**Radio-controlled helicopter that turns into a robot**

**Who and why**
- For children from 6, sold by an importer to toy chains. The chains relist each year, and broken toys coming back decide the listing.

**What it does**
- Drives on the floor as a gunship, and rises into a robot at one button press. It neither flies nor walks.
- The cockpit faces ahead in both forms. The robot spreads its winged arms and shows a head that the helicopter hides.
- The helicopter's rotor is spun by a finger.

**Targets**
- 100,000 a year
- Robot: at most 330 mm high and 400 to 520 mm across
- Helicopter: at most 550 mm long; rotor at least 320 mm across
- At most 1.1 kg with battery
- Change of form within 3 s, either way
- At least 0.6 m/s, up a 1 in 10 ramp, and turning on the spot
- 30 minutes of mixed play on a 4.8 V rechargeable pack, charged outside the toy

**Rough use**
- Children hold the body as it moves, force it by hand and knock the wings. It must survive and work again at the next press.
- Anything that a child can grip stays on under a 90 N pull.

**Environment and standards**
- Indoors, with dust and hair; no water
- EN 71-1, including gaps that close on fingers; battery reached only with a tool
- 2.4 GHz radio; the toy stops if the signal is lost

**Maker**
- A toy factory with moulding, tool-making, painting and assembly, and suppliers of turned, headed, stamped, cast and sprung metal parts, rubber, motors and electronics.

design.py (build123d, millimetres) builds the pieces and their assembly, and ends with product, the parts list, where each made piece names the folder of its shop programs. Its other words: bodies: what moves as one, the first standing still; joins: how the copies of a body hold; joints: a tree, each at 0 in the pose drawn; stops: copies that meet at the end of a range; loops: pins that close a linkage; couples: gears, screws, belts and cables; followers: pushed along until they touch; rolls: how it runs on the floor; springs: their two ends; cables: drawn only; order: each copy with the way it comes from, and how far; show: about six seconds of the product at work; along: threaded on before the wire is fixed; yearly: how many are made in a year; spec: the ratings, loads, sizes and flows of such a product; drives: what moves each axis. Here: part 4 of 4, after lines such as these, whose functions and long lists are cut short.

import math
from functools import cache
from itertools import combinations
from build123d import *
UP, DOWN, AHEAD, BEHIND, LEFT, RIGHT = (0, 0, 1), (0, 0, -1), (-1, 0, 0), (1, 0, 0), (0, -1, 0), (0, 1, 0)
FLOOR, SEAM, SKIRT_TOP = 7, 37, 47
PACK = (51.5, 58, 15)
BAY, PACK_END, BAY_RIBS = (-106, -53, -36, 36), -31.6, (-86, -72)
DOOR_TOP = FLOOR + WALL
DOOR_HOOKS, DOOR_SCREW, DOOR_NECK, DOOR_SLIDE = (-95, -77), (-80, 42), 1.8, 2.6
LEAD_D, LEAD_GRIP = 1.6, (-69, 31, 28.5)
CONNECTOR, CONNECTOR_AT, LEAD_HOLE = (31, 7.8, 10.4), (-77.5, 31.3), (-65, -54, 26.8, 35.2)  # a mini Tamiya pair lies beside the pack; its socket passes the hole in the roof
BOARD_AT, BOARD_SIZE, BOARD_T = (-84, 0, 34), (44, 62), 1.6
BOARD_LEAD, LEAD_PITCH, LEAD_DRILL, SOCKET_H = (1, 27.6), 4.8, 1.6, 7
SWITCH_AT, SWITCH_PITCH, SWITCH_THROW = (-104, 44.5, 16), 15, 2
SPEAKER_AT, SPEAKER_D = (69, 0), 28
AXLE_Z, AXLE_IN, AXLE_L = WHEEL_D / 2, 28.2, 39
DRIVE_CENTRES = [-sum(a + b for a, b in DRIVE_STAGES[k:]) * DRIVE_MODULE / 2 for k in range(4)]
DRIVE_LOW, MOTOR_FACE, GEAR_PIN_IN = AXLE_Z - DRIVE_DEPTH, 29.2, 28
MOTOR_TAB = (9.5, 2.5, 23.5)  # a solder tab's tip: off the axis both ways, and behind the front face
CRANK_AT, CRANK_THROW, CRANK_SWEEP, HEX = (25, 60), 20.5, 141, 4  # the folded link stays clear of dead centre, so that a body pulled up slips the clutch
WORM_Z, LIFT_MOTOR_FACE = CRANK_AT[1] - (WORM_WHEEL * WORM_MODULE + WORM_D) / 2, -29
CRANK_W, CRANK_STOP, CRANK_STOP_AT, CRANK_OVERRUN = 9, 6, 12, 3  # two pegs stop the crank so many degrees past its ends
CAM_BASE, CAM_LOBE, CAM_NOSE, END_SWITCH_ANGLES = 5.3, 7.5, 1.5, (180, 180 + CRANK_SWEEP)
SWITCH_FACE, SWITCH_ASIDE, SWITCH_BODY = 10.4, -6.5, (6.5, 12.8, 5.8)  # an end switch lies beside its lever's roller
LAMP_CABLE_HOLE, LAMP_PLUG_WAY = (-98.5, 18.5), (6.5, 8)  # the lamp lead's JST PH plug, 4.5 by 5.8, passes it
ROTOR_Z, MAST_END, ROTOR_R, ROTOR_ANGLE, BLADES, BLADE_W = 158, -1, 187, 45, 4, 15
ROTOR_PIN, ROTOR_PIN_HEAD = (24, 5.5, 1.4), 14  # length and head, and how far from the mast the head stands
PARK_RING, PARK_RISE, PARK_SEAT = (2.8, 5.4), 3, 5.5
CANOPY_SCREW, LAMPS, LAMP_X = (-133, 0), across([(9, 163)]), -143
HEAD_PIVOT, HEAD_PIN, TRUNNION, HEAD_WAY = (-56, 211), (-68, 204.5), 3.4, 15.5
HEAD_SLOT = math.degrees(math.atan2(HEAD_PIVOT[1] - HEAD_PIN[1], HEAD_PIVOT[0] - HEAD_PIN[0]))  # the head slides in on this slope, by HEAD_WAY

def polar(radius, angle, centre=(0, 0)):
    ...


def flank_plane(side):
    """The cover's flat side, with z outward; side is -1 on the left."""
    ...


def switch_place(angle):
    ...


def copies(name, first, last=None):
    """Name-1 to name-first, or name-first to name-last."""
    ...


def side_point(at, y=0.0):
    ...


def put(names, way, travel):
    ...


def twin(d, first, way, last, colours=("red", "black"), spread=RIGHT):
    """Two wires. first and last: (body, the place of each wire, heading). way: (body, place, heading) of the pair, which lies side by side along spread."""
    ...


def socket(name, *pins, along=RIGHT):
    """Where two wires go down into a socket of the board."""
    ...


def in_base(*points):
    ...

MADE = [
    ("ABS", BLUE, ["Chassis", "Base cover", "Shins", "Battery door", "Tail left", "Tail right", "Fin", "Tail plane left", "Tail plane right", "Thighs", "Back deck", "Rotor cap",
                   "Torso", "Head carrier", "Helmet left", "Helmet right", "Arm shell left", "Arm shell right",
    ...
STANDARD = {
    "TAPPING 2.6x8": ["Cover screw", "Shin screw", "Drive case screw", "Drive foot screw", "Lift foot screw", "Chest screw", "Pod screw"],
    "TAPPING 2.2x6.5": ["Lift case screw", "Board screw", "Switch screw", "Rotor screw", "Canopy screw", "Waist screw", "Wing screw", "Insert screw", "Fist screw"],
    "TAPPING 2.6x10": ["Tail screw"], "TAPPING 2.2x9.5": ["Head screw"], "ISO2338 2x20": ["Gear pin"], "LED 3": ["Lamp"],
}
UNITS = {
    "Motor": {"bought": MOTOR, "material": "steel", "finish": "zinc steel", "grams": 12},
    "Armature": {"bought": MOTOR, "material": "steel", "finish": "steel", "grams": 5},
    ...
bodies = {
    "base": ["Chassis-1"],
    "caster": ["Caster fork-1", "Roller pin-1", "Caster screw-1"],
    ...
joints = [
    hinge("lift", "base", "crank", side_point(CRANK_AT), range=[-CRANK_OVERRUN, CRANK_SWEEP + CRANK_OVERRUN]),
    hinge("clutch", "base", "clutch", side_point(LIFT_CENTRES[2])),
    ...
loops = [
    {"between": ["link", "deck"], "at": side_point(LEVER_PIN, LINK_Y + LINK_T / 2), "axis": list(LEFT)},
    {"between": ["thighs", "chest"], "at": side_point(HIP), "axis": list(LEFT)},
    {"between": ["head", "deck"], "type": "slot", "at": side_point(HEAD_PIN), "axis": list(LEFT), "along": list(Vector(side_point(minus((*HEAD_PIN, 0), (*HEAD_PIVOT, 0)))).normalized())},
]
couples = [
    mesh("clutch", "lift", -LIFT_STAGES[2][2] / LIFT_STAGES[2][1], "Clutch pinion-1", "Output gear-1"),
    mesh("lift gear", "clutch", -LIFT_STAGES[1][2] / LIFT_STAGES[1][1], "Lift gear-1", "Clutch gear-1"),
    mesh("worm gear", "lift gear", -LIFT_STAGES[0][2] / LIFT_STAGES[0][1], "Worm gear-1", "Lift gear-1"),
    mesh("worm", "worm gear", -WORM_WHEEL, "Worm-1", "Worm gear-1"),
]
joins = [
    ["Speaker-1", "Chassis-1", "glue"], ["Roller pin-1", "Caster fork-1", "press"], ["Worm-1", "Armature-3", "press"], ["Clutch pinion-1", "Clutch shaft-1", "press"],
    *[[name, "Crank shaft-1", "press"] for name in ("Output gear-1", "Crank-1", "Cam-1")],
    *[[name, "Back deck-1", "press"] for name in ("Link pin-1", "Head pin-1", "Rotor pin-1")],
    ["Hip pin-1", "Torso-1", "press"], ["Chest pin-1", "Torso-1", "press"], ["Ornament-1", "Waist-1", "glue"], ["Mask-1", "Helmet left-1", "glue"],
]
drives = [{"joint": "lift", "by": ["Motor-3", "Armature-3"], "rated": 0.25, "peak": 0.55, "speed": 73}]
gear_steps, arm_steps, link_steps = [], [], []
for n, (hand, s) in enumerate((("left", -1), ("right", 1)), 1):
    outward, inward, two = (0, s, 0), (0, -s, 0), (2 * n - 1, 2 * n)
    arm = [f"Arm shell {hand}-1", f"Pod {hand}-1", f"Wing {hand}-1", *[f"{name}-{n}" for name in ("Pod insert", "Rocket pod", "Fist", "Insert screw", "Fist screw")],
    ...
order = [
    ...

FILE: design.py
    {"group": "head", "steps": [
        {"put": ["Head carrier-1"]}, put("Helmet left-1", LEFT, 20), put("Helmet right-1", RIGHT, 20), put("Head screw-1", RIGHT, 25), put("Mask-1", AHEAD, 10)]},
    {"group": "chest", "steps": [{"put": ["Chest-1"]}, put(copies("Lamp", 2), BEHIND, 6), put("Canopy-1", UP, 40), put("Canopy screw-1", DOWN, 25)]},
    {"group": "body", "steps": [
        {"put": ["Torso-1"]}, put("Waist-1", AHEAD, 50), put(copies("Waist screw", 2), BEHIND, 80), put("Ornament-1", AHEAD, 30),
        {"put": ["Thighs-1"], "path": [[10, 0, 0], [0, 0, -80]]}, put("Hip pin-1", LEFT, 70), put("@deck", BEHIND, 60), put("Chest pin-1", LEFT, 90),
        {"put": ["@head"], "path": [side_point(polar(HEAD_WAY, HEAD_SLOT)), [0, 0, 6], [-25, 0, 25]]},
        *link_steps, put("@chest", UP, 70), put(copies("Chest screw", 4), DOWN, 50)]},
    # It is pinned to the cover, and the lamps' plug goes through the cover into its socket before the cover comes down
    {"group": "cover", "steps": [
        {"put": ["Base cover-1"]}, *[put(f"Side cylinder-{n}", flank_plane(s).z_dir, 10) for n, s in ((1, -1), (2, 1))],
        put("@body", UP, 120), put("Deck pin-1", LEFT, 20), put("Deck pin-2", RIGHT, 20), put("Knee pin-1", LEFT, 40), put("Knee pin-2", RIGHT, 40)]},
    put("@cover", UP, 60), put(copies("Cover screw", 6), DOWN, 45), put("Link pin-1", RIGHT, 40),
    # Arms and battery
    *arm_steps,
    put("Battery connector-1", DOWN, 20), put("Battery pack-1", DOWN, 25), {"put": ["Battery door-1"], "path": [[0, DOOR_SLIDE, 0], [0, 0, -15]]}, put("Door screw-1", DOWN, 15),
]

# Rails: 4.8 V, 5 A from the pack, through its 10 A connector, the resettable 5 A fuse F1 and Q15, whose gate the power switch grounds (J1, J2); 3.3 V, 30 mA from U5 for controller and radio.
# Left motor: Q3 to Q6, J3. Lift motor: Q7 to Q10, J4. Right motor: Q11 to Q14, J5; Q16 to Q21 work their high sides. Speaker: Q2, J6. Each bridge and its socket bear 2 A; a stalled motor draws 1.5, and all loads at once 4.8.
# End switches: COM and NO of each to an input of U1, J7. Lamps: Q1, J8. The power switch cuts all drives; U1 stops them when the radio is lost.
# An end switch closes 17 degrees before its end, and U1 runs the lift on for 0.15 s and then brakes it. U1 ramps the wheels, so that the robot doesn't rear, and rests a bridge 0.1 ms at each change.
tab_x, tab_z, tab_back = MOTOR_TAB
lamp_pins = [[(LAMP_X + 4.8, y + pin, z) for pin in (-1.25, 1.25)] for y, z in LAMPS]
switch_pins = [[(switch_place(angle) * Pos(SWITCH_FACE + SWITCH_BODY[0] + 2.5, SWITCH_ASIDE + y, SWITCH_BODY[2] / 2)).position for y in (-5, 0)] for angle in END_SWITCH_ANGLES]
connector_pins = [[(CONNECTOR_AT[0] + way * CONNECTOR[0] / 2, CONNECTOR_AT[1] - 0.7, DOOR_TOP + CONNECTOR[2] / 2 + z) for z in (-2.1, 2.1)] for way in (-1, 1)]

cables = [
    # The pack's lead and the board's are each 70 long, so that the connector is parted in the hand, outside the bay; their spare loops are left out
    *twin(LEAD_D, ("base", [(-101.5, PACK_END + PACK[1] - 1, DOOR_TOP + CONNECTOR[2] / 2 + z) for z in (-2.1, 2.1)], RIGHT), [], ("base", connector_pins[0], BEHIND)),
    *twin(LEAD_D, ("base", connector_pins[1], BEHIND), in_base(((-56.5, 30.8, 22), UP), (LEAD_GRIP, AHEAD)),
          ("base", [Vector(BOARD_AT) + Vector(*BOARD_LEAD) + Vector(way * LEAD_PITCH / 2, 0) for way in (-1, 1)], UP), spread=(-1, 0, -1)),
    *twin(1.3, ("base", [Vector(SWITCH_AT) + Vector(x, 0, 8.5) for x in (-3, 0)], UP), in_base(((-103, 40.5, 40), (0.15, -0.3, 1)), ((-99, 34.5, 50), (1, -1.2, 0.1))),
          socket("power", -1.25, 1.25), ("red", "red"), BEHIND),
    *[wire for hand, s in (("left", -1), ("right", 1)) for wire in twin(
        1.1, ("base", [(DRIVE_CENTRES[0] - tab_x, s * (MOTOR_FACE - tab_back), AXLE_Z + z) for z in (-tab_z, tab_z)], AHEAD),
        in_base(((-52, s * 9, 29), (-0.6, s * 0.7, 0.4)), ((-58, s * 19, 39), (-0.3, 0, 1)), ((-63, s * 14.5, 49), (-0.5, -s, 0))), socket(hand, s, -s, along=RIGHT), spread=UP)],
    *twin(1.1, ("base", [(LIFT_MOTOR_FACE - tab_back, -tab_x, WORM_Z + z) for z in (-tab_z, tab_z)], LEFT),
          in_base(((-58, -18, 54), (-1, 0, 0.3)), ((-65, -8, 56), (-0.2, 1, -0.2))), socket("lift", -1, 1), spread=UP),
    *twin(0.9, ("base", switch_pins[0], AHEAD), in_base(((-20, -17, 63), AHEAD), ((-70, -17, 61), (-1, 0.1, -0.1)), ((-95, -5, 51), (-1, 0.4, -0.2))), socket("ends", -3, -1), ("yellow", "black"), UP),
    *twin(0.9, ("base", switch_pins[1], side_point(polar(1, END_SWITCH_ANGLES[1]))),
          in_base(((47, -15.8, 43), (1, 0, 1)), ((54, -15.5, 64.5), (0.2, 0, 1)), ((38, -16, 72), AHEAD), ((-20, -17, 66), AHEAD), ((-70, -14, 63), (-1, 0.2, -0.1)), ((-95, 0, 52), (-1, 0.4, -0.2))), socket("ends", 1, 3), ("green", "black")),
    *twin(0.9, ("base", [(SPEAKER_AT[0] + x, 10, SEAM + 3.6) for x in (-3, 3)], (0, 1, 0.3)),
          in_base(((46, 29.5, 42), (-1, 0.15, 0)), ((-45, 30, 42), AHEAD), ((-67, 28, 51), AHEAD)), socket("speaker", 1, -1, along=BEHIND), ("white", "white")),
    *twin(0.8, (*socket("lamps", -1, 1)[:2], UP),
          [*in_base(((-96, 7, 48), (1, -0.3, 0)), ((-82, 12, 47), (0.3, 1, 0)), ((-92, 20, 46), (-1, 0.1, 0)), ((*LAMP_CABLE_HOLE, 56), UP)),  # a loop that pays out as the knee bends
           ("thighs", (-101, 18.4, 84), (-0.2, 0, 1)), ("thighs", (-109, 18, 118), (-0.3, 0, 1)), ("thighs", (-113.5, 17.6, 130), UP), ("thighs", (-111, 17.6, 162), UP), ("chest", (-124, 12, 167), (-1, -0.3, -0.4))],
          ("chest", lamp_pins[0], AHEAD)),
    *twin(0.8, ("chest", lamp_pins[0], BEHIND), [("chest", (-131, 0, 164), LEFT)], ("chest", lamp_pins[1], AHEAD), spread=UP),
]

product = {
    "name": "RC transforming helicopter robot",
    "yearly": 100000,
    "pieces": {
        **{name: {"folder": name.lower().replace(" ", "_"), "material": material, "finish": finish} for material, finish, names in MADE for name in names},
        **{name: {"bought": size} for size, names in STANDARD.items() for name in names},
        **UNITS,
    },
    "bodies": bodies,
    "joins": joins,
    "joints": joints,
    "loops": loops,
    "couples": couples,
    "stops": [{"joint": "lift", "at": at, "between": ["Crank-1", "Lift case right-1"]} for at in (-CRANK_OVERRUN, CRANK_SWEEP + CRANK_OVERRUN)],
    "followers": [{"joint": "rotor.slide", "between": ["Rotor hub-1", "Back deck-1"], "toward": -1},
                  *[{"joint": f"{end} switch", "between": [f"Switch lever-{n}", "Cam-1"], "toward": 1} for n, end in enumerate(("raised", "folded"), 1)]],
    "springs": [{"copy": "Rotor spring-1", "from": ["rotor", [MAST_END + PARK_SEAT, 0, ROTOR_Z]], "to": ["deck", [MAST_END + ROTOR_PIN_HEAD, 0, ROTOR_Z]]}],
    "drives": drives,
    "rolls": {"along": list(AHEAD), "wheels": [["left wheel", "Tyre-1"], ["right wheel", "Tyre-2"], ["roller", "Roller-1"]]},
    "cables": cables,
    "order": order,
    "show": [
        {"light": True, "seconds": 0.2},
        {"move": {"roll": 120}, "seconds": 0.7},
        {"move": {"lift": CRANK_SWEEP}, "seconds": 1.95},
        {"move": {"roll": 300, "rotor.turn": 450}, "seconds": 1},
        {"move": {"lift": 0}, "seconds": 1.95},
    ],
    "spec": {"grams": 850, "volts": 4.8},
}
